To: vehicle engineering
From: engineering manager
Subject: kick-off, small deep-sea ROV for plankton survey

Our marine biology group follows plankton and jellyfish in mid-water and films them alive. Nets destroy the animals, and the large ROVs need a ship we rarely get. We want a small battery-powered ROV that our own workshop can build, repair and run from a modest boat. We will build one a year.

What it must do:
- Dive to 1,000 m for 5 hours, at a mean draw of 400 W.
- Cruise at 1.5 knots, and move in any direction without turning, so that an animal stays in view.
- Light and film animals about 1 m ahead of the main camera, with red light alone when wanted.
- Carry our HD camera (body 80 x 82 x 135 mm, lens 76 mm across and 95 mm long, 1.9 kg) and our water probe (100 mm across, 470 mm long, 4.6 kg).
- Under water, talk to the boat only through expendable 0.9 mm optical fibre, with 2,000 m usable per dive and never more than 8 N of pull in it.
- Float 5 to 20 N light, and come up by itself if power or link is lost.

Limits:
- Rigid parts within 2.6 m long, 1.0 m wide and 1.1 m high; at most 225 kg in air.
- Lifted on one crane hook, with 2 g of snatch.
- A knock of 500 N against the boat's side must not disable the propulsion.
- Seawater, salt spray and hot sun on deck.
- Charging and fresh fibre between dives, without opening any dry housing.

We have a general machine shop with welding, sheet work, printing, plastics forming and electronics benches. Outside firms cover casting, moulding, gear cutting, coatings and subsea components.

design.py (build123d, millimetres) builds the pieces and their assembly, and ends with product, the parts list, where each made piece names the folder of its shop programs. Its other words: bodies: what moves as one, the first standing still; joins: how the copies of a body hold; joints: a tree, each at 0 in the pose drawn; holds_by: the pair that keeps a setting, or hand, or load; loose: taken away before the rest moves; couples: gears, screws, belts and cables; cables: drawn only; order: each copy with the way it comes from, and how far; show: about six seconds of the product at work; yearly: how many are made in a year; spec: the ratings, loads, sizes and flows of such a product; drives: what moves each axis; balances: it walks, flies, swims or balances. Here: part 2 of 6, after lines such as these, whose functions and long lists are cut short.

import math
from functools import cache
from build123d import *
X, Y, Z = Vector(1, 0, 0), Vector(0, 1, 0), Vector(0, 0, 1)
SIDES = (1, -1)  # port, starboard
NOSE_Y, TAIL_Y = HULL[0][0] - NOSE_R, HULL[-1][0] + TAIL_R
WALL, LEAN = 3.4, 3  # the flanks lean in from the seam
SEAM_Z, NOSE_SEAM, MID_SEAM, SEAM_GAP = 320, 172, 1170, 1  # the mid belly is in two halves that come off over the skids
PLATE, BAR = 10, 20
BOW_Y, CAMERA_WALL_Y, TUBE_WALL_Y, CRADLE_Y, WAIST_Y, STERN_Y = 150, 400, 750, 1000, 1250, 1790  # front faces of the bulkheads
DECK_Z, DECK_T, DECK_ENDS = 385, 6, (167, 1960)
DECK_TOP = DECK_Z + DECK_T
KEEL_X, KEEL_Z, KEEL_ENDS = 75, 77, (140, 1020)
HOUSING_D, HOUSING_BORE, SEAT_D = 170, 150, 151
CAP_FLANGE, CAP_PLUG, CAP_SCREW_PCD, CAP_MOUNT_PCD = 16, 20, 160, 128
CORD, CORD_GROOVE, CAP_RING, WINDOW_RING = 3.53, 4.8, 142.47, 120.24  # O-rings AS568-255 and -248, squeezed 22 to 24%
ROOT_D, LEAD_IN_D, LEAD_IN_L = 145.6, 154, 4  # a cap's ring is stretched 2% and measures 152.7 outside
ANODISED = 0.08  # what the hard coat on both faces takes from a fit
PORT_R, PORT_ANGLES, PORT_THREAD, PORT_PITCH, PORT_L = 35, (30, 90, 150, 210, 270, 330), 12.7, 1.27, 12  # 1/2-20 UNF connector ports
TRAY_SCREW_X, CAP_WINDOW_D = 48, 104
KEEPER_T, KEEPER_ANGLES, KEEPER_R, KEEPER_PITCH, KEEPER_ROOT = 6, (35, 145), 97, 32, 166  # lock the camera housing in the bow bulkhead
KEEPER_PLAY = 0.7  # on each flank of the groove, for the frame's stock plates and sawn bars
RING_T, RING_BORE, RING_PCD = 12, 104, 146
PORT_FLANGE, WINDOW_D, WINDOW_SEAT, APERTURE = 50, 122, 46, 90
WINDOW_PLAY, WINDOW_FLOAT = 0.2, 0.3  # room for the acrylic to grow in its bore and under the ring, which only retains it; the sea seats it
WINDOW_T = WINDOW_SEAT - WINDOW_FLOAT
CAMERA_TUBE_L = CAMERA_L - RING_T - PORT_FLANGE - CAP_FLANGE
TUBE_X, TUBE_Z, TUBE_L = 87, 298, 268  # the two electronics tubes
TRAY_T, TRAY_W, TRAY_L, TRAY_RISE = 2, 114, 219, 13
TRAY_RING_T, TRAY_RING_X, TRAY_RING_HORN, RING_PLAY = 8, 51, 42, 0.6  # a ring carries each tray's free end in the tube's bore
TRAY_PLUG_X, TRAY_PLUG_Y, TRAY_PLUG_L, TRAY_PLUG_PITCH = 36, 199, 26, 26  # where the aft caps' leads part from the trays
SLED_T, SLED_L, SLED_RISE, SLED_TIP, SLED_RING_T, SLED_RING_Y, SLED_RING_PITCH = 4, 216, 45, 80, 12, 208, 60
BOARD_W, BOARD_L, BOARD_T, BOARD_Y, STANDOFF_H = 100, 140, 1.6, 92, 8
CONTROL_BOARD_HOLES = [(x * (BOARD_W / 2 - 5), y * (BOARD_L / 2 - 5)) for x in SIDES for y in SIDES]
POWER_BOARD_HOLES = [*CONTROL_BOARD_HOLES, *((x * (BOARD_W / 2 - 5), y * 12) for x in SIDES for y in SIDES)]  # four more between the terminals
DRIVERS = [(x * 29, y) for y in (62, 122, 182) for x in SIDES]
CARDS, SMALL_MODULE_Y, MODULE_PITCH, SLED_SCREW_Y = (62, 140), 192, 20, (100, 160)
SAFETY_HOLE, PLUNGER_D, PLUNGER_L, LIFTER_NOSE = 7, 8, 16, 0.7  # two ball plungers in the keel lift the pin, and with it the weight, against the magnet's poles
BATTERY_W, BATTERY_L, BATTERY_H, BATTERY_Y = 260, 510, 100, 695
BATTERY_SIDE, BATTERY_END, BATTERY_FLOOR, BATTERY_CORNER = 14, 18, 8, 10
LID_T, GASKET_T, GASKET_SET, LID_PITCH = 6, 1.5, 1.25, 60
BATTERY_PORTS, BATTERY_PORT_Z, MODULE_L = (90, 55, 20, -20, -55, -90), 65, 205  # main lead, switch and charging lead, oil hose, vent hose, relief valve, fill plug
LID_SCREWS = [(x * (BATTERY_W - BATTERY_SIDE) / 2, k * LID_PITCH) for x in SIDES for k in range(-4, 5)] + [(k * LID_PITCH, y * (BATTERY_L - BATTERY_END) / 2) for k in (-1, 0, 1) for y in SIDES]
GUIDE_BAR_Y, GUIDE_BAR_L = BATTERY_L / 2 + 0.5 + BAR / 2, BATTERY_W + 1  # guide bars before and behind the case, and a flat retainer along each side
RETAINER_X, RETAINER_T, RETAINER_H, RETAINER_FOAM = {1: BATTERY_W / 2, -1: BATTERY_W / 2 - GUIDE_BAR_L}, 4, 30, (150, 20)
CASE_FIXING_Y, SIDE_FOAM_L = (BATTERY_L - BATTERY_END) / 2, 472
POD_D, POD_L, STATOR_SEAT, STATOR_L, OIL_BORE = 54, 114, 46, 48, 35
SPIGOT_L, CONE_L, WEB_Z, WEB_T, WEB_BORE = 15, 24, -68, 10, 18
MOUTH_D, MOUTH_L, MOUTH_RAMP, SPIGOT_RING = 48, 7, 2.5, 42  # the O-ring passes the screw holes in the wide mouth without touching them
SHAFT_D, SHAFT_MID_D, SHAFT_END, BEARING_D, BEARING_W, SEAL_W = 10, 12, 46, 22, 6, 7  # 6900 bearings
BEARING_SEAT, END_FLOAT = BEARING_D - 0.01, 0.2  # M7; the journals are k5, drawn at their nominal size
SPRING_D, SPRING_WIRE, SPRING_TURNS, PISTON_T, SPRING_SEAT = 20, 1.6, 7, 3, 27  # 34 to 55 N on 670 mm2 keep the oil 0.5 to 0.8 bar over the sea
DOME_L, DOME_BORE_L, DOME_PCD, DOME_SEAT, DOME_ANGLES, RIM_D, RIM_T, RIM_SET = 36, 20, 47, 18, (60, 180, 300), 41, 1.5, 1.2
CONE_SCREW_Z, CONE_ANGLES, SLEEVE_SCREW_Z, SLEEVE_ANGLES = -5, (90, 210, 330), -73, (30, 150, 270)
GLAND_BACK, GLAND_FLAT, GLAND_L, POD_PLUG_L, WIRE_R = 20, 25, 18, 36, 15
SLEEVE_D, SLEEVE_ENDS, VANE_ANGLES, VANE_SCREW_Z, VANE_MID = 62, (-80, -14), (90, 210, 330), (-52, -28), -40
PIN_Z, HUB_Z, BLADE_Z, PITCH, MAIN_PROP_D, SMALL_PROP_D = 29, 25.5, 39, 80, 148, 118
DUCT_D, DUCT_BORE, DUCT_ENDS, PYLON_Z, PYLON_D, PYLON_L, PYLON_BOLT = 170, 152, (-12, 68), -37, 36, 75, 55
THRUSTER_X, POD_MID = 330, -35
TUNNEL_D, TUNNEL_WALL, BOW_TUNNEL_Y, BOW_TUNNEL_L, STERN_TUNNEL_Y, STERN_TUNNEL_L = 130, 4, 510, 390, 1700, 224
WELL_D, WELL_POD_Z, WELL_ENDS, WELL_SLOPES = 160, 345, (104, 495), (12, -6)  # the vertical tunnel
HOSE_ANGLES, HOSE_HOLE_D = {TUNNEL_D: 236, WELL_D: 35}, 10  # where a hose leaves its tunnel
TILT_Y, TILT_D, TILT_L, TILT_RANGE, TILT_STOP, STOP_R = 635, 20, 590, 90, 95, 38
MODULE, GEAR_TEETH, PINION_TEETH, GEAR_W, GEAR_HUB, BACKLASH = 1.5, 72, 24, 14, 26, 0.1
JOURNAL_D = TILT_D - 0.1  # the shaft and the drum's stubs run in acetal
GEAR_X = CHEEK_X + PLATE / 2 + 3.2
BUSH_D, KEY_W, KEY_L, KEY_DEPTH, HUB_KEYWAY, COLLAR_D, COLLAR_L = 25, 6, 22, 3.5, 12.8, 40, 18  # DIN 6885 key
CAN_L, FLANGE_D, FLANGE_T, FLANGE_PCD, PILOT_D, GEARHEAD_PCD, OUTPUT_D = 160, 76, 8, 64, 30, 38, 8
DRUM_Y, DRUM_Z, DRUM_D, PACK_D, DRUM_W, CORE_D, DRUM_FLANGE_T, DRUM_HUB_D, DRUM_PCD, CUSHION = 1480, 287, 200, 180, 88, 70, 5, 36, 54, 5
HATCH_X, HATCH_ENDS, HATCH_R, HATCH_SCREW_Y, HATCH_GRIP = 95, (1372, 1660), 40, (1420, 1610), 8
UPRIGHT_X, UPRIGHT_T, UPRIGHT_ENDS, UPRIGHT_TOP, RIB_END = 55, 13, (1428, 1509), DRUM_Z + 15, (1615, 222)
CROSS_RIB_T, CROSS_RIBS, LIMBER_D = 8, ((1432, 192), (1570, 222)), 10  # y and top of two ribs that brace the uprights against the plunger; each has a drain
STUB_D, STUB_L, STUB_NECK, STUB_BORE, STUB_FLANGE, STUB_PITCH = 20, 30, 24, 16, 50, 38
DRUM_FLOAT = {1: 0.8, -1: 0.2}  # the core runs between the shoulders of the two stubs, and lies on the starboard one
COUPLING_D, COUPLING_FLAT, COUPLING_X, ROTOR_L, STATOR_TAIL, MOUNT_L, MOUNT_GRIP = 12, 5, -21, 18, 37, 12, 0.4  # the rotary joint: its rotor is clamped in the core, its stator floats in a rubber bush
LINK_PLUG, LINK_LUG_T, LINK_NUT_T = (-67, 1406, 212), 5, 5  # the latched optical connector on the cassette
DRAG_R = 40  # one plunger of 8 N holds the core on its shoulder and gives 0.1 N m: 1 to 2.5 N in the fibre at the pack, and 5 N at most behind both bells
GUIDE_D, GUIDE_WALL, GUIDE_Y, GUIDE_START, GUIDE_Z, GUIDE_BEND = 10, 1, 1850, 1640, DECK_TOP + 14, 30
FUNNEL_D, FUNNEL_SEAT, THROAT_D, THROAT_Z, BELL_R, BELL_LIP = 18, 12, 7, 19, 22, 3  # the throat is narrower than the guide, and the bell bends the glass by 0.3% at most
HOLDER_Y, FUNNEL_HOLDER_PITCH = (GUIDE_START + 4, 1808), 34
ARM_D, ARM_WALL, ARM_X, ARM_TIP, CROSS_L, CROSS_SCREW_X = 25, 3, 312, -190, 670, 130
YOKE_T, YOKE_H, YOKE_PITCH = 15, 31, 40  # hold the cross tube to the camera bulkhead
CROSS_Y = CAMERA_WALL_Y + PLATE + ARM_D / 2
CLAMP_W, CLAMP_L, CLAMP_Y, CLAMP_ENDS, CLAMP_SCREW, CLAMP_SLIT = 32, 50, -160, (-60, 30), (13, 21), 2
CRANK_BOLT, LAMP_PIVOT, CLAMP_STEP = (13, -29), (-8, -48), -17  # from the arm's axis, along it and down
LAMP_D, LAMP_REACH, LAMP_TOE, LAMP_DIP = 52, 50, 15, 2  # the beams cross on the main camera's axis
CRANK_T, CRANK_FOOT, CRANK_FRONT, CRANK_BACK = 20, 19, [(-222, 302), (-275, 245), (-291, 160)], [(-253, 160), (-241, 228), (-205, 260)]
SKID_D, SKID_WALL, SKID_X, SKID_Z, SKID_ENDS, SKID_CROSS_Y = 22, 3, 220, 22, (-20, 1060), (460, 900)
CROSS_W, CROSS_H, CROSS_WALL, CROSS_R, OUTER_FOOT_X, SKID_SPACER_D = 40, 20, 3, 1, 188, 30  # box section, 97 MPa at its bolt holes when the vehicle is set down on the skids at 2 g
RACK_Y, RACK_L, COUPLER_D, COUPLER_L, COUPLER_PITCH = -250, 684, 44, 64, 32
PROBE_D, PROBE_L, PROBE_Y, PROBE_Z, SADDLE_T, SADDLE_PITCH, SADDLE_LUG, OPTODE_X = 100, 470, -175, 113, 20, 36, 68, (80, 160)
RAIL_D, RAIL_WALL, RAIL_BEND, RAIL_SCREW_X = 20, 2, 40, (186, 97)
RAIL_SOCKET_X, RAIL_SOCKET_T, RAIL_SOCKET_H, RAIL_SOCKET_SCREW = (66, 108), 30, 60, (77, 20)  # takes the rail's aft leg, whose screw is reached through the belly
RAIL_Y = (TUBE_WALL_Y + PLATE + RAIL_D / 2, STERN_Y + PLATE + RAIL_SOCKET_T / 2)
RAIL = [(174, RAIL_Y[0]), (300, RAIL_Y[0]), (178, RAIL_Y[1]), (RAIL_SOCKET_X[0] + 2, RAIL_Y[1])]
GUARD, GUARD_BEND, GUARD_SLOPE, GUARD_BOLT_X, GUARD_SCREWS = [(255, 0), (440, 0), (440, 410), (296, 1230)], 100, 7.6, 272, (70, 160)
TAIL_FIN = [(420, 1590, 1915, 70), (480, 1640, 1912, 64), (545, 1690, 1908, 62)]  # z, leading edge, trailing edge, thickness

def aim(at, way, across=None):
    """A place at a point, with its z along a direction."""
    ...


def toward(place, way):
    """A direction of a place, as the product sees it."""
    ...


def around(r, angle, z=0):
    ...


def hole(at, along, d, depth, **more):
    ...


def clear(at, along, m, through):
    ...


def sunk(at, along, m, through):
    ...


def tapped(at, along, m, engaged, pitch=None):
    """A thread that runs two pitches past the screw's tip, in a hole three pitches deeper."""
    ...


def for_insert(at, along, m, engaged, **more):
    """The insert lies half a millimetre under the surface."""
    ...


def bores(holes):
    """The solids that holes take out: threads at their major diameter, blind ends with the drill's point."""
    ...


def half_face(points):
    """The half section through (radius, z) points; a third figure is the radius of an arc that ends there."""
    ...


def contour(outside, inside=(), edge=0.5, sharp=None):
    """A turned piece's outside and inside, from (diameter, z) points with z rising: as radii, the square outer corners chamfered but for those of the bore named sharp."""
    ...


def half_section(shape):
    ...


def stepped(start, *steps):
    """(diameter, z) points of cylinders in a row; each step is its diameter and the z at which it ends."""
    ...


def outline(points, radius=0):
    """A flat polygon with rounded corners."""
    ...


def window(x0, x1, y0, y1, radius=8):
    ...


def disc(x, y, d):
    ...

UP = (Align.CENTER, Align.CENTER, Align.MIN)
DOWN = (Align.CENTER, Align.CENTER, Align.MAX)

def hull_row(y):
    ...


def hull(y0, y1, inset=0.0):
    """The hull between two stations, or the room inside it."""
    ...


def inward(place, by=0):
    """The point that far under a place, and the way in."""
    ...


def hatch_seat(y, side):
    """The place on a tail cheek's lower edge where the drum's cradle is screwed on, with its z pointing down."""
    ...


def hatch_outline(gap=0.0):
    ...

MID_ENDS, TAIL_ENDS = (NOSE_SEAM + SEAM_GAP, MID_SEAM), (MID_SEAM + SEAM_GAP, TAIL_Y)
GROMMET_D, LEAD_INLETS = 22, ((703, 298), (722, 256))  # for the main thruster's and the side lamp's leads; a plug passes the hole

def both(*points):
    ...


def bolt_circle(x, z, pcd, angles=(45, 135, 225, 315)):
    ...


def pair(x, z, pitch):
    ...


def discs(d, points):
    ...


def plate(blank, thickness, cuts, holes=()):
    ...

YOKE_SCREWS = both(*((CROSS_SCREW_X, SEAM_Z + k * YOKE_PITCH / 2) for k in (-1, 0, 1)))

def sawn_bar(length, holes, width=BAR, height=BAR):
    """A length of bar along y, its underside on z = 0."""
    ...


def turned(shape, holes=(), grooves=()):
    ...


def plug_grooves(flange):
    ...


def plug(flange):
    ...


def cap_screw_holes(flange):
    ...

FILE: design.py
def tube_shape(length):
    mouth = [(LEAD_IN_D, 0), (SEAT_D, LEAD_IN_L), (SEAT_D, CAP_PLUG + 2), (HOUSING_BORE, CAP_PLUG + 3)]
    return contour(stepped(0, (HOUSING_D, length)), [*mouth, *((d, length - z) for d, z in mouth[::-1])])


def tube_holes(length):
    return [tapped(around(CAP_SCREW_PCD / 2, a, z), way, 4, 9) for z, way in ((0, Z), (length, -Z)) for a in (0, 90, 180, 270)]


CAP_GRIP, CAP_T = 11, CAP_FLANGE + CAP_PLUG
CAP = contour(plug(CAP_FLANGE))
CAP_HOLES = [*cap_screw_holes(CAP_FLANGE), *(tapped(around(PORT_R, a), Z, PORT_THREAD, 13, PORT_PITCH) for a in PORT_ANGLES), *(hole(around(PORT_R, a, 19), Z, 8, CAP_T - 18) for a in PORT_ANGLES),
             *(tapped((x, y, 0), Z, 6, 10) for x, y in bolt_circle(0, 0, CAP_MOUNT_PCD))]
CAP_INNER_HOLES = [tapped((s * TRAY_SCREW_X, 0, CAP_T), -Z, 4, 8) for s in SIDES]
PORT_CAP = contour(plug(PORT_FLANGE), [(WINDOW_D + 1.6, 0), (WINDOW_D, 2), (WINDOW_D, WINDOW_SEAT), (APERTURE, WINDOW_SEAT), (APERTURE, PORT_FLANGE + CAP_PLUG)])
WINDOW_GROOVE = (32, 32 + CORD_GROOVE, WINDOW_D - 2, WINDOW_RING + 2 * CORD)
KEEPER_SEAT = CAMERA_WALL_Y - CAP_FLANGE - BOW_Y
KEEPER_GROOVE = (KEEPER_SEAT - KEEPER_PLAY, KEEPER_SEAT + KEEPER_T + KEEPER_PLAY, KEEPER_ROOT, HOUSING_D + 2)
RING_ANGLES = range(15, 360, 60)
PORT_CAP_HOLES = [*cap_screw_holes(PORT_FLANGE), *(tapped(around(RING_PCD / 2, a), Z, 5, 10) for a in RING_ANGLES)]
WINDOW = contour(stepped(0, (WINDOW_D - WINDOW_PLAY, WINDOW_T)), edge=1.5)
RING = contour([(HOUSING_D - 6, 0), (HOUSING_D, 3), (HOUSING_D, RING_T)], [(RING_BORE + 18, 0), (RING_BORE, 9), (RING_BORE, RING_T)])
RING_HOLES = [*(hole(around(RING_PCD / 2, a), Z, 10, 6, flat=True) for a in RING_ANGLES), *(hole(around(RING_PCD / 2, a, 6), Z, 5.5, RING_T - 5) for a in RING_ANGLES)]


def make_end_cap():
    return turned(CAP, CAP_HOLES + CAP_INNER_HOLES, plug_grooves(CAP_FLANGE))


def make_port_cap():
    return turned(PORT_CAP, PORT_CAP_HOLES, [*plug_grooves(PORT_FLANGE), WINDOW_GROOVE])


def make_window():
    return turned(WINDOW)


def make_port_ring():
    return turned(RING, RING_HOLES)


def make_camera_tube():
    return turned(tube_shape(CAMERA_TUBE_L), tube_holes(CAMERA_TUBE_L), [KEEPER_GROOVE])


def make_electronics_tube():
    return turned(tube_shape(TUBE_L), tube_holes(TUBE_L))


def angle_piece(thickness, base, flange, base_cuts, flange_cuts):
    """Sheet with one square bend along x: the base lies in (x, y), the flange stands in (x, z); both outlines start at the bend's end."""
    start = 2 * thickness
    x0, x1 = (f(x for x, y in base if y == start) for f in (min, max))
    with BuildPart() as part:
        with BuildSketch():
            add(outline(base))
            add(base_cuts, mode=Mode.SUBTRACT)
        extrude(amount=thickness, dir=Z)
        with BuildSketch(Plane.XZ):
            add(outline(flange))
            add(flange_cuts, mode=Mode.SUBTRACT)
        extrude(amount=thickness, dir=Y)
        with BuildSketch(Plane.YZ.offset(x0)):
            with Locations((start, start)):
                Circle(start)
                Circle(thickness, mode=Mode.SUBTRACT)
            Rectangle(start, start, align=Align.MIN, mode=Mode.INTERSECT)
        extrude(amount=x1 - x0)
    return part.part


def leg(thickness, end, *taper):
    """One leg of a tray, from the bend to its end; taper: half width and distance of the corners between."""
    half = taper[-1][0] if taper else TRAY_W / 2
    side = [(TRAY_W / 2, 2 * thickness), *taper, (half, end - 3), (half - 3, end)]
    return side + [(-x, y) for x, y in side[::-1]]


def tray(module_screws, board_holes):
    cuts = [*discs(3.4, module_screws + TOP_SCREWS + TRAY_RING_SCREWS), *discs(4.2, standoffs(board_holes)), window(-30, 30, 11, 21, 4)]
    return angle_piece(TRAY_T, leg(TRAY_T, TRAY_L), leg(TRAY_T, TRAY_RISE + 8), cuts, discs(4.5, both((TRAY_SCREW_X, TRAY_RISE))))


def module_screws(points):
    return [p for x, y in points for p in pair(x, y, MODULE_PITCH)]


def standoffs(board_holes):
    return [*((x, BOARD_Y + y) for x, y in board_holes), *TRAY_PLUG_SCREWS]


POWER_SCREWS, CONTROL_SCREWS = module_screws(DRIVERS), module_screws((0, y) for y in CARDS)
TOP_SCREWS = [(0, SMALL_MODULE_Y + s * MODULE_PITCH / 2) for s in SIDES]
TRAY_PLUG_SCREWS = both(*pair(TRAY_PLUG_X, TRAY_PLUG_Y, TRAY_PLUG_PITCH))
TRAY_RING_SCREWS = both((TRAY_RING_X, TRAY_L - TRAY_RING_T / 2))
TRAY_RING_HOLES = [tapped((x, TRAY_T - TRAY_RISE, TRAY_RING_T / 2), Y, 3, 8) for x, _ in TRAY_RING_SCREWS]
SLED_RING_SCREWS, SLED_PORT, SLED_WIRE_Y, WIRE_BUSH_D = pair(0, SLED_RING_Y, SLED_RING_PITCH), around(PORT_R, PORT_ANGLES[0]), 30, 12
SLED_RING_HOLES = [tapped((x, -SLED_RISE, SLED_RING_T / 2), -Y, 4, 12) for x, _ in SLED_RING_SCREWS]


def make_power_tray():
    return tray(POWER_SCREWS, POWER_BOARD_HOLES)


def make_control_tray():
    return tray(CONTROL_SCREWS, CONTROL_BOARD_HOLES)


def make_tray_ring():
    """Slides in the tube's bore, open on the board's side for the aft leads. Held at both ends a tray sags 0.1 mm and rings above 50 Hz."""
    half, ledge = TRAY_W / 2 + 0.5, TRAY_T - TRAY_RISE
    cuts = [window(-half, half, -HOUSING_BORE, ledge, 0), window(-HOUSING_BORE, HOUSING_BORE, -HOUSING_BORE, -TRAY_RING_HORN, 0), window(6 - TRAY_RING_X, TRAY_RING_X - 6, -HOUSING_BORE, HOUSING_BORE / 3, 15)]
    return plate(disc(0, 0, HOUSING_BORE - RING_PLAY), TRAY_RING_T, cuts, TRAY_RING_HOLES)


def make_camera_sled():
    """Spans from the rear cap to the ring, and sags under 0.1 mm between them."""
    base = leg(SLED_T, SLED_L, (TRAY_W / 2, SLED_SCREW_Y[0]), (SLED_TIP / 2, SLED_RING_Y - SLED_RING_T))
    base_cuts = [*discs(6.6, [(0, y) for y in SLED_SCREW_Y]), *discs(4.5, SLED_RING_SCREWS), disc(SLED_PORT.X, SLED_WIRE_Y, WIRE_BUSH_D)]
    flange_cuts = [*discs(4.5, both((TRAY_SCREW_X, SLED_RISE))), disc(SLED_PORT.X, SLED_RISE - SLED_PORT.Y, WIRE_BUSH_D)]
    return angle_piece(SLED_T, base, leg(SLED_T, SLED_RISE + 8), base_cuts, flange_cuts)


def make_sled_ring():
    """Slides in the tube's bore and carries the sled's front end; the lens lies between its arms."""
    cuts = [window(-SLED_TIP / 2 - 2, SLED_TIP / 2 + 2, -SLED_RISE, HOUSING_BORE, 1.5), window(-HOUSING_BORE, HOUSING_BORE, HOUSING_BORE / 3, HOUSING_BORE, 0)]
    return plate(disc(0, 0, HOUSING_BORE - RING_PLAY), SLED_RING_T, cuts, SLED_RING_HOLES)


def bare_board(holes):
    return plate(window(-BOARD_W / 2, BOARD_W / 2, -BOARD_L / 2, BOARD_L / 2, 0), BOARD_T, discs(3.2, holes))


def make_power_board():
    return bare_board(POWER_BOARD_HOLES)


def make_control_board():
    return bare_board(CONTROL_BOARD_HOLES)


# ======== Battery

CASE_POCKET, CASE_PIN_DEPTH = (BATTERY_W - 2 * BATTERY_SIDE, BATTERY_L - 2 * BATTERY_END), 16
CASE_TOP_HOLES = [tapped((x, y, BATTERY_H), -Z, 5, 13) for x, y in LID_SCREWS]
CASE_SIDE_HOLES = [*(h for s in SIDES for h in (tapped((BATTERY_W / 2, s * CASE_FIXING_Y, BAR / 2), -X, 6, 16), hole((-BATTERY_W / 2, s * CASE_FIXING_Y, BAR / 2), X, 6, CASE_PIN_DEPTH + 1))),
                   *(tapped((x, BATTERY_L / 2, BATTERY_PORT_Z), -Y, PORT_THREAD, BATTERY_END, PORT_PITCH) for x in BATTERY_PORTS)]
GUIDE_BAR_HOLES = [*(tapped((0, y, BAR / 2), way, 6, 16) for y, way in ((0, Y), (GUIDE_BAR_L, -Y))), *(clear((0, BATTERY_W / 2 + s * KEEL_X, BAR), -Z, 6, BAR) for s in SIDES)]
RETAINER_HOLES = [sunk((s * RETAINER_FOAM[0], RETAINER_FOAM[1], 0), Z, 5, RETAINER_T) for s in SIDES]


def make_battery_case():
    with BuildPart() as part:
        Box(BATTERY_W, BATTERY_L, BATTERY_H, align=UP)
        with BuildSketch(Plane.XY.offset(BATTERY_FLOOR)):
            RectangleRounded(*CASE_POCKET, BATTERY_CORNER)
        extrude(amount=BATTERY_H, mode=Mode.SUBTRACT)
        add(bores(CASE_TOP_HOLES + CASE_SIDE_HOLES), mode=Mode.SUBTRACT)
    return part.part


def lid_blank():
    return window(-BATTERY_W / 2, BATTERY_W / 2, -BATTERY_L / 2, BATTERY_L / 2, 3)


def make_battery_lid():
    """50 MPa when the relief valve opens."""
    return plate(lid_blank(), LID_T, discs(5.5, LID_SCREWS))


def make_battery_gasket():
    w, l = CASE_POCKET
    return plate(lid_blank(), GASKET_T, [window(-w / 2, w / 2, -l / 2, l / 2, BATTERY_CORNER), *discs(5.5, LID_SCREWS)])


def make_battery_guide():
    return sawn_bar(GUIDE_BAR_L, GUIDE_BAR_HOLES)


def make_battery_retainer():
    """Screwed to the ends of both guide bars. The case's two pins enter the starboard one; the port one is screwed to the case, and comes out with it."""
    half = GUIDE_BAR_Y + BAR / 2
    return plate(window(-half, half, 0, RETAINER_H, 2), RETAINER_T, discs(6.6, both((GUIDE_BAR_Y, BAR / 2), (CASE_FIXING_Y, BAR / 2))), RETAINER_HOLES)


# ======== Thruster

def radial(angle, r, z):
    """The place on a round piece's side, with its z pointing out."""
    return aim(around(r, angle, z), around(1, angle), Z)


def pod_holes(length):
    """What a thruster's housing and the actuator's can share: threads for the dome, and the screws of the spigot."""
    return [*(tapped(around(DOME_PCD / 2, a, -length), Z, 3, 7) for a in DOME_ANGLES), *(sunk(*inward(radial(a, POD_D / 2, CONE_SCREW_Z)), 3, (POD_D - MOUTH_D) / 2) for a in CONE_ANGLES)]


def gland_holes(length):
    """Spot faces and threads of the gland and, opposite, of the oil valve."""
    return [h for angle, seat, m in ((0, 18, 10), (180, 13, 6)) for h in (hole(*inward(radial(angle, POD_D / 2, GLAND_BACK - length)), seat, POD_D / 2 - GLAND_FLAT, flat=True),
                                                                         tapped(*inward(radial(angle, GLAND_FLAT, GLAND_BACK - length)), m, 9, 1))]


def pod_mouth(start, play=0, short=0):
    """The seat of stator and O-ring, the ramp, and the wide end in which the screws stand; with play, the spigot that goes in."""
    return [(STATOR_SEAT - play, start), (STATOR_SEAT - play, short - MOUTH_L - MOUTH_RAMP), (MOUTH_D - play, short - MOUTH_L), (MOUTH_D - play, 0)]


def spigot(nose):
    return [*pod_mouth(-SPIGOT_L, 0.05 + ANODISED, 0.2), *nose]


STATOR_Z = -SPIGOT_L - 1 - STATOR_L
HOUSING = contour(stepped(-POD_L, (POD_D, 0)), stepped(-POD_L, (OIL_BORE, WEB_Z - WEB_T), (WEB_BORE, WEB_Z - BEARING_W), (BEARING_SEAT, WEB_Z), (STATOR_SEAT - 3, STATOR_Z)) + pod_mouth(STATOR_Z), sharp=WEB_BORE)
HOUSING_HOLES = [*pod_holes(POD_L), *(tapped(*inward(radial(a, POD_D / 2, SLEEVE_SCREW_Z)), 4, 6) for a in SLEEVE_ANGLES), hole((WIRE_R, 0, WEB_Z - WEB_T), Z, 4, WEB_T + 1)]
SPIGOT_GROOVE = (-13, -10.35, STATOR_SEAT - 3, POD_D)
SPIGOT_HOLES = [tapped(*inward(radial(a, MOUTH_D / 2, CONE_SCREW_Z)), 3, 5) for a in CONE_ANGLES]
CONE = contour(spigot([(POD_D, 0), (POD_D, 4), (36, CONE_L)]), stepped(-SPIGOT_L, (BEARING_SEAT, 2 * BEARING_W - SPIGOT_L), (WEB_BORE, CONE_L - SEAL_W), (BEARING_D, CONE_L)))
SHAFT = contour(stepped(WEB_Z - BEARING_W, (SHAFT_D, WEB_Z + END_FLOAT), (SHAFT_MID_D, -SPIGOT_L), (SHAFT_D, SHAFT_END)), edge=0.3)
SHAFT_THREAD, SHAFT_PIN_HOLE = [tapped((0, 0, SHAFT_END), -Z, 4, 8)], [hole((SHAFT_D / 2, 0, PIN_Z), -X, 2.8, SHAFT_D + 2, ream=3)]
DOME = contour([(POD_D, 0), (POD_D, DOME_L - 18), (12, DOME_L, 22)], stepped(0, (RIM_D + 0.4, RIM_SET), (OIL_BORE, DOME_BORE_L), (SPRING_D + 1, SPRING_SEAT), (5, DOME_L)), edge=0.2, sharp=5)  # the sea enters at its tip, behind the diaphragm
DOME_POCKETS = [hole(around(DOME_PCD / 2, -a, DOME_L), -Z, 8, DOME_L - DOME_SEAT, flat=True) for a in DOME_ANGLES]
DOME_HOLES = [hole(around(DOME_PCD / 2, -a, DOME_SEAT), -Z, 3.4, DOME_SEAT + 1) for a in DOME_ANGLES]
SLEEVE_HOLES = [clear(*inward(radial(a, SLEEVE_D / 2, SLEEVE_SCREW_Z)), 4, 4) for a in SLEEVE_ANGLES]


def make_motor_housing():
    return turned(HOUSING, HOUSING_HOLES + gland_holes(POD_L))


def make_output_cone():
    return turned(CONE, SPIGOT_HOLES, [SPIGOT_GROOVE])


def make_propeller_shaft():
    return turned(SHAFT, SHAFT_THREAD + SHAFT_PIN_HOLE)


def make_dome():
    return turned(DOME, DOME_POCKETS + DOME_HOLES)


def propeller(diameter, hand):
    """Three blades of constant pitch; the shaft's cross pin lies in the slot of the hub."""
    tip = diameter / 2 - 1
    with BuildPart() as blade:
        for r, chord, thick in ((11, 20, 6), (0.42 * tip, 32, 4.5), (0.68 * tip, 38, 3.2), (0.9 * tip, 29, 2.4), (tip, 13, 1.8)):
            with BuildSketch(Plane.YZ.offset(r)):
                with Locations((0, BLADE_Z)):
                    Ellipse(chord / 2, thick / 2, rotation=hand * math.degrees(math.atan2(PITCH, 2 * math.pi * r)))
        loft()
    with BuildPart() as part:
        revolve(half_face([(0, HUB_Z), (17, HUB_Z), (15, SHAFT_END + 4), (6, SHAFT_END + 18, 22), (0, SHAFT_END + 18)]), Axis.Z)
        with PolarLocations(0, 3, start_angle=30):
            add(blade.part)
        add(bores([hole((0, 0, HUB_Z), Z, SHAFT_D + 0.25, SHAFT_END - HUB_Z, flat=True), hole((0, 0, SHAFT_END), Z, 4.5, 9), hole((0, 0, SHAFT_END + 8), Z, 8, 12, flat=True, above=0)]), mode=Mode.SUBTRACT)
        with Locations((0, 0, PIN_Z + 1.8)):
            Box(21, 3.2, 10, align=DOWN, mode=Mode.SUBTRACT)
    return part.part


def make_right_propeller():
    return propeller(MAIN_PROP_D, 1)


def make_left_propeller():
    return propeller(MAIN_PROP_D, -1)


def make_tunnel_propeller():
    return propeller(SMALL_PROP_D, 1)


def pod_room():
    return Solid.make_cylinder(POD_D / 2 + 0.1, 200, Plane.XY.offset(-120))


def sleeve():
    z0, z1 = SLEEVE_ENDS
    return half_face([(0, z0), (SLEEVE_D / 2 - 2, z0), (SLEEVE_D / 2, z0 + 2), (SLEEVE_D / 2, z1 - 2), (SLEEVE_D / 2 - 2, z1), (0, z1)])


def make_duct():
    """Nozzle, three struts, the sleeve on the motor and the pylon that is bolted on the tilt shaft."""
    (z0, z1), inner, outer = DUCT_ENDS, DUCT_BORE / 2, DUCT_D / 2
    with BuildPart() as strut:
        with BuildSketch(Plane.XZ):
            Polygon((28, -42), (inner + 3, 0), (inner + 3, 22), (28, -18), align=None)
        extrude(amount=3, both=True)
    with BuildPart() as part:
        revolve(half_face([(inner + 3, z0 + 3), (outer, z0 + 3, 3.01), (outer - 1, z0 + 45), (inner + 4, z1), (inner + 1, z1), (inner, z0 + 60), (inner, z0 + 20)]), Axis.Z)
        revolve(sleeve(), Axis.Z)
        with PolarLocations(0, 3, start_angle=60):
            add(strut.part)
        with BuildSketch(Plane.YZ):
            with Locations((0, PYLON_Z)):
                RectangleRounded(PYLON_D, PYLON_D, 11)
        extrude(amount=PYLON_L)
        add(pod_room(), mode=Mode.SUBTRACT)
        add(bores([*SLEEVE_HOLES, hole((PYLON_L, 0, PYLON_Z), -X, TILT_D + 0.25, PYLON_L - THRUSTER_X + TILT_L / 2, flat=True), hole((PYLON_BOLT, PYLON_D / 2, PYLON_Z), -Y, 6.1, PYLON_D)]), mode=Mode.SUBTRACT)
    return part.part


def vane_spots(r, top=True):
    """Screws on a tunnel: two into the upper vane, or one into each of the others."""
    return [radial(VANE_ANGLES[0], r, z) for z in VANE_SCREW_Z] if top else [radial(a, r, VANE_MID) for a in VANE_ANGLES[1:]]


def spider_holes(bore):
    return [for_insert(*inward(p), 5, 12) for p in vane_spots(bore / 2) + vane_spots(bore / 2, False)]


def spider(bore):
    """Holds a thruster in the middle of its tunnel."""
    with BuildPart() as vane:
        with BuildSketch(Plane.YZ):
            with Locations((0, VANE_MID)):
                Ellipse(7, 24)
        extrude(amount=bore)
    with BuildPart() as part:
        revolve(sleeve(), Axis.Z)
        with PolarLocations(0, 3, start_angle=VANE_ANGLES[0]):
            add(vane.part)
        Cylinder(bore / 2 - 0.1, 300, mode=Mode.INTERSECT)
        add(pod_room(), mode=Mode.SUBTRACT)
        add(bores(SLEEVE_HOLES + spider_holes(bore)), mode=Mode.SUBTRACT)
    return part.part


def make_lateral_spider():
    return spider(TUNNEL_D - 2 * TUNNEL_WALL)


def make_vertical_spider():
    return spider(WELL_D - 2 * TUNNEL_WALL)


def tunnel_holes(d):
    return [*(clear(*inward(p), 5, TUNNEL_WALL) for p in vane_spots(d / 2) + vane_spots(d / 2, False)), hole((d / 2, 0, GLAND_BACK - POD_L), -X, GROMMET_D, TUNNEL_WALL + 3),
            hole(*inward(radial(HOSE_ANGLES[d], d / 2, GLAND_BACK - POD_L)), HOSE_HOLE_D, TUNNEL_WALL + 3)]


def pipe(d, wall, z0, z1, holes=(), slopes=(0, 0)):
    """A length of tube along z; slopes mitre its ends about x."""
    with BuildPart() as part:
        with BuildSketch(Plane.XY.offset(z0 - d)):
            Circle(d / 2)
            Circle(d / 2 - wall, mode=Mode.SUBTRACT)
        extrude(amount=z1 - z0 + 2 * d)
        for z, slope, keep in zip((z0, z1), slopes, (Keep.TOP, Keep.BOTTOM)):
            split(bisect_by=Plane(Pos(0, 0, z) * Rot(slope, 0, 0)), keep=keep)
        if holes:
            add(bores(holes), mode=Mode.SUBTRACT)
    return part.part


BOW_TUNNEL = (TUNNEL_D, TUNNEL_WALL, POD_MID - BOW_TUNNEL_L / 2, POD_MID + BOW_TUNNEL_L / 2, tunnel_holes(TUNNEL_D))
STERN_TUNNEL = (TUNNEL_D, TUNNEL_WALL, POD_MID - STERN_TUNNEL_L / 2, POD_MID + STERN_TUNNEL_L / 2, tunnel_holes(TUNNEL_D))
VERTICAL_TUNNEL = (WELL_D, TUNNEL_WALL, WELL_ENDS[0] - WELL_POD_Z, WELL_ENDS[1] - WELL_POD_Z, tunnel_holes(WELL_D), WELL_SLOPES)


def make_bow_tunnel():
    return pipe(*BOW_TUNNEL)


def make_stern_tunnel():
    return pipe(*STERN_TUNNEL)


def make_vertical_tunnel():
    return pipe(*VERTICAL_TUNNEL)


# ======== Tilt drive: z runs along the shafts, to port

CAN = contour(stepped(-CAN_L, (POD_D, 0)), stepped(-CAN_L, (OIL_BORE, -SPIGOT_L - 9)) + pod_mouth(-SPIGOT_L - 9))
FLANGE_END, TILT_SEAL_D, OUTPUT_BEARING_W = FLANGE_T + PLATE, 16, 5  # a 688 bearing behind the seal
FLANGE = contour(spigot(stepped(0, (FLANGE_D, FLANGE_T), (PILOT_D, FLANGE_END))), stepped(-SPIGOT_L, (20, -SPIGOT_L + 2), (13, FLANGE_END - SEAL_W - OUTPUT_BEARING_W), (TILT_SEAL_D - 0.01, FLANGE_END)))
GEARHEAD_SCREWS = bolt_circle(0, 0, GEARHEAD_PCD, (30, 150, 270))
FLANGE_HOLES = [*(tapped((x, y, FLANGE_T), -Z, 5, FLANGE_T) for x, y in bolt_circle(0, 0, FLANGE_PCD)), *(tapped((x, y, -SPIGOT_L), Z, 3, 7) for x, y in GEARHEAD_SCREWS), *SPIGOT_HOLES]
BUSH = contour(stepped(-PLATE - 2, (BUSH_D + 0.06, 0), (34, 3)), stepped(-PLATE - 2, (TILT_D + 0.1, 3)), edge=0.4)  # with room to close in its seat and to swell
GEAR_D, PINION_D = MODULE * (GEAR_TEETH + 2), MODULE * (PINION_TEETH + 2)

GEAR = contour(stepped(0, (GEAR_D, GEAR_W), (44, GEAR_HUB)), stepped(0, (TILT_D, GEAR_HUB)), edge=0.3)
GEAR_HOLES = [hole((STOP_R, 0, 0), Z, 5.8, GEAR_W + 2, ream=6), tapped(*inward(radial(180, 22, GEAR_HUB - 6)), 5, 12)]
PINION_HUB = GEAR_W + 10
PINION = contour(stepped(0, (PINION_D, GEAR_W), (22, PINION_HUB)), stepped(0, (OUTPUT_D + 0.02, PINION_HUB)), edge=0.3)
PINION_HOLES = [tapped(*inward(radial(0, 11, PINION_HUB - 5)), 5, 7.5)]
COLLAR = contour(stepped(0, (COLLAR_D + 4, 4), (COLLAR_D - 0.05, COLLAR_L)), stepped(0, (TILT_D, COLLAR_L)))
COLLAR_HOLES = [tapped(*inward(radial(0, COLLAR_D / 2, COLLAR_L - 4.5)), 4, 10)]
KEY_Z = GEAR_X + GEAR_HUB / 2
TILT_SHAFT_HOLES = [hole((0, TILT_D / 2, s * (THRUSTER_X - PYLON_BOLT)), -Y, 6.1, TILT_D + 1) for s in SIDES]


def make_actuator_can():
    return turned(CAN, pod_holes(CAN_L) + gland_holes(CAN_L))


def make_actuator_flange():
    """The gearhead is screwed to its spigot; the pilot locates it in the cheek and holds the shaft seal."""
    return turned(FLANGE, FLANGE_HOLES, [SPIGOT_GROOVE])


def make_tilt_bush():
    return turned(BUSH)


def tooth_gap(teeth):
    """The gap between two involute teeth, on +x."""
    pitch_r = MODULE * teeth / 2
    base_r, root_r = pitch_r * math.cos(math.radians(20)), pitch_r - 1.25 * MODULE

    def flank_point(r):
        def roll(at):
            angle = math.acos(min(base_r / at, 1))
            return math.tan(angle) - angle
        return around(r, math.degrees((math.pi * MODULE / 2 + BACKLASH) / (2 * pitch_r) + roll(r) - roll(pitch_r)))
    start = max(base_r, root_r)
    side = [flank_point(start + (pitch_r + 1.2 * MODULE - start) * k / 5) for k in range(6)]
    other, foot = [Vector(p.X, -p.Y) for p in side], flank_point(root_r)
    bottom = [side[0], foot, Vector(foot.X, -foot.Y), other[0]] if root_r < base_r else [side[0], other[0]]
    return Face(Wire([Edge.make_spline(side), Edge.make_spline(other), Edge.make_line(side[-1], other[-1]), *(Edge.make_line(a, b) for a, b in zip(bottom, bottom[1:]))]))


def spur_gear(shape, teeth, holes, first_gap, keyed=False):
    with BuildPart() as part:
        revolve(half_section(shape), Axis.Z)
        with BuildSketch():
            with PolarLocations(0, teeth, start_angle=first_gap):
                add(tooth_gap(teeth))
        extrude(amount=GEAR_W, dir=Z, mode=Mode.SUBTRACT)
        if keyed:
            Box(HUB_KEYWAY, KEY_W, GEAR_HUB, align=(Align.MIN, Align.CENTER, Align.MIN), mode=Mode.SUBTRACT)
        add(bores(holes), mode=Mode.SUBTRACT)
    return part.part


def make_tilt_gear():
    return spur_gear(GEAR, GEAR_TEETH, GEAR_HOLES, 180 / GEAR_TEETH, keyed=True)


def make_tilt_pinion():
    return spur_gear(PINION, PINION_TEETH, PINION_HOLES, 0)


def make_encoder_collar():
    return turned(COLLAR, COLLAR_HOLES)


def make_tilt_shaft():
    with BuildPart() as part:
        Cylinder(JOURNAL_D / 2, TILT_L)
        with BuildSketch(Plane.YZ.offset(TILT_D / 2 - KEY_DEPTH)):
            with Locations((0, KEY_Z)):
                SlotOverall(KEY_L, KEY_W, rotation=90)
        extrude(amount=KEY_W, mode=Mode.SUBTRACT)
        add(bores(TILT_SHAFT_HOLES), mode=Mode.SUBTRACT)
    return part.part


# ======== Fibre drum

SHOULDER_X, STUB_X = UPRIGHT_X - 1, UPRIGHT_X + UPRIGHT_T
CORE_END, CORE_BORE, COUPLING_SEAT, CORE_FLOOR = {s: SHOULDER_X - DRUM_FLOAT[s] for s in SIDES}, STUB_D + 0.1, COUPLING_D + 0.1, -COUPLING_X - 1
CORE = contour(stepped(-CORE_END[-1], (DRUM_HUB_D, -DRUM_W / 2), (CORE_D, DRUM_W / 2), (DRUM_HUB_D, CORE_END[1])), stepped(-CORE_END[-1], (CORE_BORE, -CORE_FLOOR), (COUPLING_SEAT, CORE_FLOOR), (CORE_BORE, CORE_END[1])), sharp=COUPLING_SEAT)
DRUM_SCREWS = bolt_circle(0, 0, DRUM_PCD, (60, 180, 300))
ROTOR_SCREW, ROTOR_SCREW_SINK, PIGTAIL_Z = radial(0, CORE_D / 2, COUPLING_X + ROTOR_L / 2), 17, 12  # the set screw on the rotor's flat, and the hole by which its pigtail reaches the pack
CORE_HOLES = [hole(*inward(ROTOR_SCREW), 6, ROTOR_SCREW_SINK, flat=True), tapped(*inward(ROTOR_SCREW, ROTOR_SCREW_SINK), 5, CORE_D / 2 - ROTOR_SCREW_SINK - COUPLING_FLAT),
              *(tapped((x, y, s * DRUM_W / 2), -s * Z, 4, 11) for s in SIDES for x, y in DRUM_SCREWS), hole((-CORE_D / 2, 0, PIGTAIL_Z), X, 8, CORE_D / 2 - 2)]
DRUM_FLANGE_HOLES = [sunk((x, y, DRUM_FLANGE_T), -Z, 4, DRUM_FLANGE_T) for x, y in DRUM_SCREWS]
STUB = contour(stepped(-STUB_L, (JOURNAL_D, SHOULDER_X - STUB_X), (STUB_NECK, 0), (STUB_FLANGE, 4)), stepped(-STUB_L, (STUB_BORE, 4)))
STUB_HOLES = [clear((x, y, 4), -Z, 5, 4) for x, y in pair(0, 0, STUB_PITCH)]
STUBS = [aim((s * STUB_X, DRUM_Y, DRUM_Z), s * X, Y) for s in SIDES]
HATCH_SEATS, DRAG = [hatch_seat(y, s) for y in HATCH_SCREW_Y for s in SIDES], STUBS[0] * Pos(-DRAG_R, 0, 0)
DRUM_CRADLE_INSERTS = [*(for_insert(*inward(stub * Pos(p)), 5, UPRIGHT_T) for stub in STUBS for p in pair(0, 0, STUB_PITCH)), for_insert(*inward(DRAG), PLUNGER_D, UPRIGHT_T)]
GUIDE = [(0, GUIDE_START, GUIDE_Z), (0, GUIDE_Y, GUIDE_Z), (0, GUIDE_Y, TAIL_FIN[-1][0] + FUNNEL_SEAT - 1)]
BELL_D, FUNNEL_L = THROAT_D + 2 * BELL_R, THROAT_Z + BELL_R
FUNNEL = contour([(FUNNEL_D, 0), (FUNNEL_D, THROAT_Z + 2), (BELL_D + 2 * BELL_LIP, FUNNEL_L - 2 * BELL_LIP), (BELL_D + 2 * BELL_LIP, FUNNEL_L - BELL_LIP), (BELL_D, FUNNEL_L, BELL_LIP)],
                 [*stepped(0, (GUIDE_D + 0.1, FUNNEL_SEAT)), (BELL_D - 2 * math.sqrt(BELL_R ** 2 - (THROAT_Z - FUNNEL_SEAT) ** 2), FUNNEL_SEAT), (THROAT_D, THROAT_Z, BELL_R), (BELL_D, FUNNEL_L, BELL_R)])
CUSHION_PIPE = (CORE_D + 2 * CUSHION, CUSHION + 1, -DRUM_W / 2, DRUM_W / 2)  # stretched 3% over the core


def make_drum_core():
    return turned(CORE, CORE_HOLES)


def make_drum_flange():
    return plate(disc(0, 0, DRUM_D), DRUM_FLANGE_T, [disc(0, 0, DRUM_HUB_D + 0.3), *discs(26, bolt_circle(0, 0, 136, range(30, 360, 60)))], DRUM_FLANGE_HOLES)


def make_drum_cushion():
    """Open-cell foam, which floods and keeps its thickness at depth."""
    return pipe(*CUSHION_PIPE)


def make_drum_stub():
    return turned(STUB, STUB_HOLES)


def make_drum_cradle():
    """A hatch, flush in the belly, with the two slotted uprights that carry the drum, two ribs between them, a lug for the optical connector and four bosses that seat on the tail cheeks."""
    (fore, aft), (lug_x, lug_y, lug_z), low = UPRIGHT_ENDS, LINK_PLUG, hull_row(HATCH_ENDS[0])[1] - 10
    with BuildSketch() as upright:
        add(outline([(fore, low), (RIB_END[0], low), RIB_END, (aft + 40, RIB_END[1]), (aft, UPRIGHT_TOP), (fore, UPRIGHT_TOP)], 4))
        add([window(DRUM_Y - STUB_NECK / 2 - 0.2, DRUM_Y + STUB_NECK / 2 + 0.2, DRUM_Z, DECK_Z, 0), disc(DRUM_Y, DRUM_Z, STUB_NECK + 0.4), window(fore + 18, aft - 4, 200, DRUM_Z - 32, 12)], mode=Mode.SUBTRACT)
    with BuildPart() as ribs:
        for y, top in CROSS_RIBS:
            with BuildSketch(Plane.XZ.offset(-y)):
                add(window(-UPRIGHT_X - 1, UPRIGHT_X + 1, low, top, 0))
                add(disc(0, hull_row(y)[1] + WALL, LIMBER_D), mode=Mode.SUBTRACT)
            extrude(amount=CROSS_RIB_T / 2, both=True)
    with BuildPart() as part:
        add(hull(*TAIL_ENDS))
        extrude(hatch_outline(SEAM_GAP / 2), SEAM_Z, dir=Z, mode=Mode.INTERSECT)
        with BuildPart(mode=Mode.SUBTRACT):
            add(hull(TAIL_ENDS[0] - 20, TAIL_Y, WALL))
            for s in SIDES:
                extrude(aim((s * (UPRIGHT_X + UPRIGHT_T / 2), 0, 0), X, Y) * upright.sketch, UPRIGHT_T / 2, both=True, mode=Mode.SUBTRACT)
            add(ribs.part, mode=Mode.SUBTRACT)
            with Locations(*HATCH_SEATS):
                Cylinder(8, 40, align=UP, mode=Mode.SUBTRACT)
        extrude(Pos(0, 0, lug_z) * window(lug_x - 11, -UPRIGHT_X, lug_y - 12, fore + 8, 4), LINK_LUG_T, dir=-Z)
        add(bores([*DRUM_CRADLE_INSERTS, hole(LINK_PLUG, -Z, 13, LINK_LUG_T + 1, flat=True), *(h for seat in HATCH_SEATS for h in (hole(seat.position, toward(seat, Z), 5.5, HATCH_GRIP + 1), hole(inward(seat, -HATCH_GRIP)[0], toward(seat, Z), 11, 30, above=0)))]), mode=Mode.SUBTRACT)
    return part.part


def bent_tube(points, bend, d, wall, holes=()):
    with BuildPart() as part:
        with BuildLine() as path:
            FilletPolyline(*points, radius=bend)
        with BuildSketch(Plane(origin=points[0], z_dir=Vector(points[1]) - Vector(points[0]))):
            Circle(d / 2)
            Circle(d / 2 - wall, mode=Mode.SUBTRACT)
        sweep(path=path.line)
        if holes:
            add(bores(holes), mode=Mode.SUBTRACT)
    return part.part


def make_fibre_guide():
    return bent_tube(GUIDE, GUIDE_BEND, GUIDE_D, GUIDE_WALL)


def make_fibre_funnel():
    """One arc runs from the guide's end through the throat to the rim: the fibre meets no edge, whichever way it trails."""
    return turned(FUNNEL)


FUNNEL_FOOT = 6


def deck_eye(d):
    rise, half = GUIDE_Z - DECK_TOP, d / 2 + 3
    with BuildPart() as part:
        with BuildSketch(Plane.XZ):
            add([window(-FUNNEL_HOLDER_PITCH / 2 - 6, FUNNEL_HOLDER_PITCH / 2 + 6, 0, FUNNEL_FOOT, 1), window(-half, half, 0, rise, 0), disc(0, rise, 2 * half)])
            add(disc(0, rise, d + 0.2), mode=Mode.SUBTRACT)
        extrude(amount=8, both=True)
        add(bores([clear((x, 0, FUNNEL_FOOT), -Z, 4, FUNNEL_FOOT) for x, _ in pair(0, 0, FUNNEL_HOLDER_PITCH)]), mode=Mode.SUBTRACT)
    return part.part


def make_funnel_holder():
    return deck_eye(FUNNEL_D)


def make_guide_holder():
    return deck_eye(GUIDE_D)


# ======== Arms, guards, rack and skids

def across(d, z, m, way=X):
    """A clearance hole through a tube."""
    return clear(Z * z - way * (d / 2), way, m, d)


def cope(d, z, mate):
    """The notch in which a tube's end meets another tube, which lies along x."""
    return hole((-d / 2 - 1, 0, z), X, mate, d + 2, flat=True)


def guard_place(side):
    return Pos(0, CROSS_Y, SEAM_Z) * Rot(-GUARD_SLOPE, 0, 0) * Rot(0, 90 - 90 * side, 0)


def guard_end(back):
    """The place on the guard's axis that far from its aft end: z points outboard, x aft."""
    run = (Vector(GUARD[-1]) - Vector(GUARD[-2])).normalized()
    return aim(Vector(GUARD[-1]) - run * back, run.cross(Z), run)


COPE = 5  # a notched end stops this far from the axis of the tube that it meets
CROSS_BOLT_WAY = around(1, 90 - GUARD_SLOPE)
CROSS_TUBE = (ARM_D, ARM_WALL, -CROSS_L / 2, CROSS_L / 2, [across(ARM_D, s * CROSS_SCREW_X, 6) for s in SIDES])
GUARD_SOCKETS = [*(hole((0, 0, s * CROSS_L / 2), -s * Z, RAIL_D, CROSS_L / 2 - GUARD[0][0] + 2, ream=RAIL_D + 0.5) for s in SIDES),  # drilled and reamed after the arms are welded on
                 *(across(ARM_D, s * GUARD_BOLT_X, 5, CROSS_BOLT_WAY) for s in SIDES)]
ARM = (ARM_D, ARM_WALL, COPE, CROSS_Y - ARM_TIP, [cope(ARM_D, 0, ARM_D)])
SKID_L = SKID_ENDS[1] - SKID_ENDS[0]
SKID = (SKID_D, SKID_WALL, 0, SKID_L, [across(SKID_D, z, 5) for z in (COUPLER_PITCH / 2, SKID_L - COUPLER_L / 2 - COUPLER_PITCH / 2, SKID_L - COUPLER_L / 2 + COUPLER_PITCH / 2)])
SKID_CROSS_L = 2 * (SKID_X - COPE - 2)
SKID_CROSS_HOLES = [*(cope(CROSS_W, s * SKID_X, SKID_D) for s in SIDES), *(across(CROSS_H, s * x, 6, Y) for s in SIDES for x in (KEEL_X, OUTER_FOOT_X)),
                    *(hole((0, CROSS_H / 2, s * OUTER_FOOT_X), -Y, 12, CROSS_H / 2) for s in SIDES)]  # an outer foot's screw passes the top wall, and clamps the bottom one only
CRANK_X = ARM_X + CLAMP_W / 2 - CRANK_T
RACK_BAR = (SKID_D, SKID_WALL, -RACK_L / 2, RACK_L / 2, [across(SKID_D, s * (CRANK_X + CRANK_T / 2), 5) for s in SIDES])
RACK_STUB = (SKID_D, SKID_WALL, COPE, SKID_ENDS[0] - 1 - RACK_Y, [cope(SKID_D, 0, SKID_D), across(SKID_D, SKID_ENDS[0] - COUPLER_PITCH / 2 - RACK_Y, 5), *(across(SKID_D, PROBE_Y + s * SADDLE_PITCH / 2 - RACK_Y, 6, Y) for s in SIDES)])
COUPLER = contour(stepped(-COUPLER_L / 2, (COUPLER_D, COUPLER_L / 2)), [(SKID_D + 1.25, -COUPLER_L / 2), (SKID_D + 0.25, 0.5 - COUPLER_L / 2), (SKID_D + 0.25, COUPLER_L / 2 - 0.5), (SKID_D + 1.25, COUPLER_L / 2)], edge=4)
COUPLER_HOLES = [h for s in SIDES for h in (clear((COUPLER_D / 2, 0, s * COUPLER_PITCH / 2), -X, 5, 11), tapped((-COUPLER_D / 2, 0, s * COUPLER_PITCH / 2), X, 5, 11))]
TUBE_PLUG = contour([*stepped(-10, (SKID_D - 2 * SKID_WALL - 0.1, 0)), (SKID_D, 0), (SKID_D, 8), (12, 13, 5.5)], stepped(-10, (5, 13)))  # drilled through, so that the tube floods
ARM_PLUG = contour(stepped(-12, (ARM_D - 2 * ARM_WALL - 0.1, 0), (ARM_D, 3)), stepped(-12, (5, 3)))
RAIL_HOLES = [clear((RAIL_SCREW_X[0], RAIL_Y[0] + RAIL_D / 2, 0), -Y, 6, RAIL_D), clear((RAIL_SCREW_X[1], RAIL_Y[1], RAIL_D / 2), -Z, 6, RAIL_D)]
RAIL_SOCKET_HOLES = [hole((RAIL_SOCKET_X[1], 0, 0), -X, RAIL_D + 0.5, RAIL_SOCKET_X[1] - RAIL_SOCKET_X[0] + 3), *(clear((RAIL_SOCKET_SCREW[0], RAIL_SOCKET_T / 2, s * RAIL_SOCKET_SCREW[1]), -Y, 6, RAIL_SOCKET_T) for s in SIDES),
                     clear((RAIL_SCREW_X[1], 0, -RAIL_SOCKET_H / 2), Z, 6, (RAIL_SOCKET_H - RAIL_D) / 2), tapped((RAIL_SCREW_X[1], 0, RAIL_SOCKET_H / 2), -Z, 6, (RAIL_SOCKET_H - RAIL_D) / 2)]
GUARD_HOLES = [clear((GUARD_BOLT_X, 0, RAIL_D / 2), -Z, 5, RAIL_D), *(clear(*inward(guard_end(back), -RAIL_D / 2), 5, RAIL_D) for back in GUARD_SCREWS)]


def make_cross_tube():
    *tube, holes = CROSS_TUBE
    return pipe(*tube, holes + GUARD_SOCKETS)


def make_lamp_arm():
    return pipe(*ARM)


def make_skid():
    return pipe(*SKID)


def make_skid_cross_tube():
    with BuildPart() as part:
        with BuildSketch():
            RectangleRounded(CROSS_W, CROSS_H, CROSS_R)
            Rectangle(CROSS_W - 2 * CROSS_WALL, CROSS_H - 2 * CROSS_WALL, mode=Mode.SUBTRACT)
        extrude(amount=SKID_CROSS_L / 2, both=True)
        add(bores(SKID_CROSS_HOLES), mode=Mode.SUBTRACT)
    return part.part


def make_rack_bar():
    return pipe(*RACK_BAR)


def make_rack_stub():
    return pipe(*RACK_STUB)


def make_skid_sleeve():
    """Couples the rack to a skid, or caps its aft end; on deck it steadies the vehicle, whose weight is on the feet."""
    return turned(COUPLER, COUPLER_HOLES)


def make_arm_plug():
    return turned(ARM_PLUG)


def make_tube_plug():
    return turned(TUBE_PLUG)


FOOT_SEAT, CROSS_TOP = 9.5, SKID_Z + CROSS_H / 2  # a screw's head or a nut lies in the foot


def make_skid_spacer():
    return make_ring(SKID_SPACER_D, 6.6, KEEL_Z - CROSS_TOP)


def make_foot():
    """Four take the weight straight down from the keel; four more beside the skids keep it off the slender tubes when the deck rolls."""
    return turned(contour(stepped(0, (CROSS_W, CROSS_TOP - CROSS_H)), stepped(0, (19, FOOT_SEAT), (6.6, CROSS_TOP - CROSS_H)), edge=1, sharp=6.6))


YOKE_HOLES = [sunk((CAMERA_WALL_Y + PLATE + YOKE_H, z, YOKE_T / 2), -X, 6, YOKE_H) for x, z in YOKE_SCREWS if x > 0]


def make_arm_yoke():
    """Flat in (y, z); its legs stand half a millimetre off the bulkhead, and its middle screw pins the tube against turning."""
    face, half = CAMERA_WALL_Y + PLATE, YOKE_PITCH / 2 + 9
    cuts = [disc(CROSS_Y, SEAM_Z, ARM_D), window(face - 1, CROSS_Y, SEAM_Z - ARM_D / 2, SEAM_Z + ARM_D / 2, 0)]
    return plate(window(face + 0.5, face + YOKE_H, SEAM_Z - half, SEAM_Z + half, 1.5), YOKE_T, cuts, YOKE_HOLES)


def make_aft_rail():
    return bent_tube(RAIL, RAIL_BEND, RAIL_D, RAIL_WALL, RAIL_HOLES)


def make_rail_socket():
    """Its origin lies on the hull's centre plane, on the axis of the rail's aft leg."""
    with BuildPart() as part:
        with Locations((sum(RAIL_SOCKET_X) / 2, 0, 0)):
            Box(RAIL_SOCKET_X[1] - RAIL_SOCKET_X[0], RAIL_SOCKET_T, RAIL_SOCKET_H)
        add(bores(RAIL_SOCKET_HOLES), mode=Mode.SUBTRACT)
    return part.part


def make_thruster_guard():
    return bent_tube(GUARD, GUARD_BEND, RAIL_D, RAIL_WALL, GUARD_HOLES)


CLAMP_BORE, CLAMP_CORNER = ARM_D + 0.25, 4


def clamp_holes(side):
    """The screws go in from outboard, which is -x on the port clamp."""
    face, way = -side * CLAMP_W / 2, side * X
    return [*(h for z, _ in pair(0, 0, 2 * CLAMP_SCREW[0]) for h in (clear((face, CLAMP_SCREW[1], z), way, 5, CLAMP_W / 2 - 3), tapped((-face, CLAMP_SCREW[1], z), -way, 5, CLAMP_W / 2 - 1))),
            *(clear((face + side * CRANK_T, *spot[::-1]), way, 6, CLAMP_W - CRANK_T) for spot in (CRANK_BOLT, LAMP_PIVOT))]


def arm_clamp(side):
    """A slit block on the arm's tip, with a step for the cranked bar; z runs aft along the arm, y up."""
    with BuildPart() as part:
        extrude(window(-CLAMP_W / 2, CLAMP_W / 2, *CLAMP_ENDS, CLAMP_CORNER), CLAMP_L / 2, both=True)
        extrude(window(-side * CLAMP_W, side * (CRANK_T - CLAMP_W / 2), 2 * CLAMP_ENDS[0], CLAMP_STEP, 0), CLAMP_L, both=True, mode=Mode.SUBTRACT)
        Cylinder(CLAMP_BORE / 2, CLAMP_L, mode=Mode.SUBTRACT)
        Box(CLAMP_SLIT, CLAMP_ENDS[1], CLAMP_L, align=(Align.CENTER, Align.MIN, Align.CENTER), mode=Mode.SUBTRACT)
        add(bores(clamp_holes(side)), mode=Mode.SUBTRACT)
    return part.part


def make_port_arm_clamp():
    return arm_clamp(1)


def make_starboard_arm_clamp():
    return arm_clamp(-1)


LAMP_SEAT = Pos(LAMP_REACH, 0, 0) * Rot(0, LAMP_TOE, 0)  # in the holder, whose x is the pivot; z is the beam
HOLDER_LUG, HOLDER_SCREW = 14, LAMP_D / 2 + 10
HOLDER_HOLES = [for_insert((0, 0, 0), X, 6, 13), *({**h, "at": list((LAMP_SEAT * Pos(h["at"])).position)} for h in (clear((HOLDER_SCREW, HOLDER_LUG - 2, 0), -Y, 5, 9), for_insert((HOLDER_SCREW, 2 - HOLDER_LUG, 0), Y, 5, 10)))]


def make_lamp_holder():
    with BuildPart() as part:
        with BuildSketch(Plane(LAMP_SEAT)):
            Circle(LAMP_D / 2 + 6)
            add(window(0, HOLDER_SCREW + 8, 2 - HOLDER_LUG, HOLDER_LUG - 2, 3))
        extrude(amount=13, both=True)
        with BuildSketch(Plane.YZ):
            Circle(11)
        extrude(amount=LAMP_REACH - 20)
        with BuildSketch(Plane(LAMP_SEAT)):
            Circle(LAMP_D / 2 + 0.1)
            Rectangle(LAMP_D, CLAMP_SLIT, align=(Align.MIN, Align.CENTER))
        extrude(amount=30, both=True, mode=Mode.SUBTRACT)
        add(bores(HOLDER_HOLES), mode=Mode.SUBTRACT)
    return part.part


CRANK_BOLTS = [(CLAMP_Y + y, SEAM_Z + z) for y, z in (CRANK_BOLT, LAMP_PIVOT)]
CRANK_HOLES = [clear((RACK_Y - CRANK_FOOT, SKID_Z, CRANK_T / 2), X, 5, 2 * CRANK_FOOT), *(clear((y, z, CRANK_T), -Z, 6, CRANK_T) for y, z in CRANK_BOLTS)]


def make_cranked_bar():
    """Ties an arm's tip to the rack, and is the fender ahead of the lamp; flat in (y, z)."""
    foot = [(RACK_Y - CRANK_FOOT, SKID_Z + 22), (RACK_Y - CRANK_FOOT, SKID_Z - CRANK_FOOT), (RACK_Y + CRANK_FOOT, SKID_Z - CRANK_FOOT), (RACK_Y + CRANK_FOOT, SKID_Z + 22)]
    blank = outline([(CLAMP_Y + CLAMP_L / 2, CRANK_FRONT[0][1]), *CRANK_FRONT, *foot, *CRANK_BACK, (CLAMP_Y + CLAMP_L / 2, CRANK_BACK[-1][1])], 12)
    return plate(blank, CRANK_T, [disc(RACK_Y, SKID_Z, SKID_D + 0.3)], CRANK_HOLES)


SADDLE_BASE = SKID_Z + SKID_D / 2 - PROBE_Z
SADDLE_HOLES = [*(tapped((x, SADDLE_BASE, SADDLE_T / 2), Y, 6, 18) for x, _ in pair(0, 0, SADDLE_PITCH)), clear((-14, SADDLE_LUG, SADDLE_T / 2), X, 5, 11), tapped((14, SADDLE_LUG, SADDLE_T / 2), -X, 5, 12.5)]


def make_probe_saddle():
    with BuildSketch() as blank:
        Circle(PROBE_D / 2 + 11)
        add([window(-32, 32, SADDLE_BASE, 0, 4), window(-14, 14, 0, SADDLE_LUG + 9, 4)])
    return plate(blank.sketch, SADDLE_T, [disc(0, 0, PROBE_D + 0.2), window(-1.5, 1.5, 0, 100, 0)], SADDLE_HOLES)
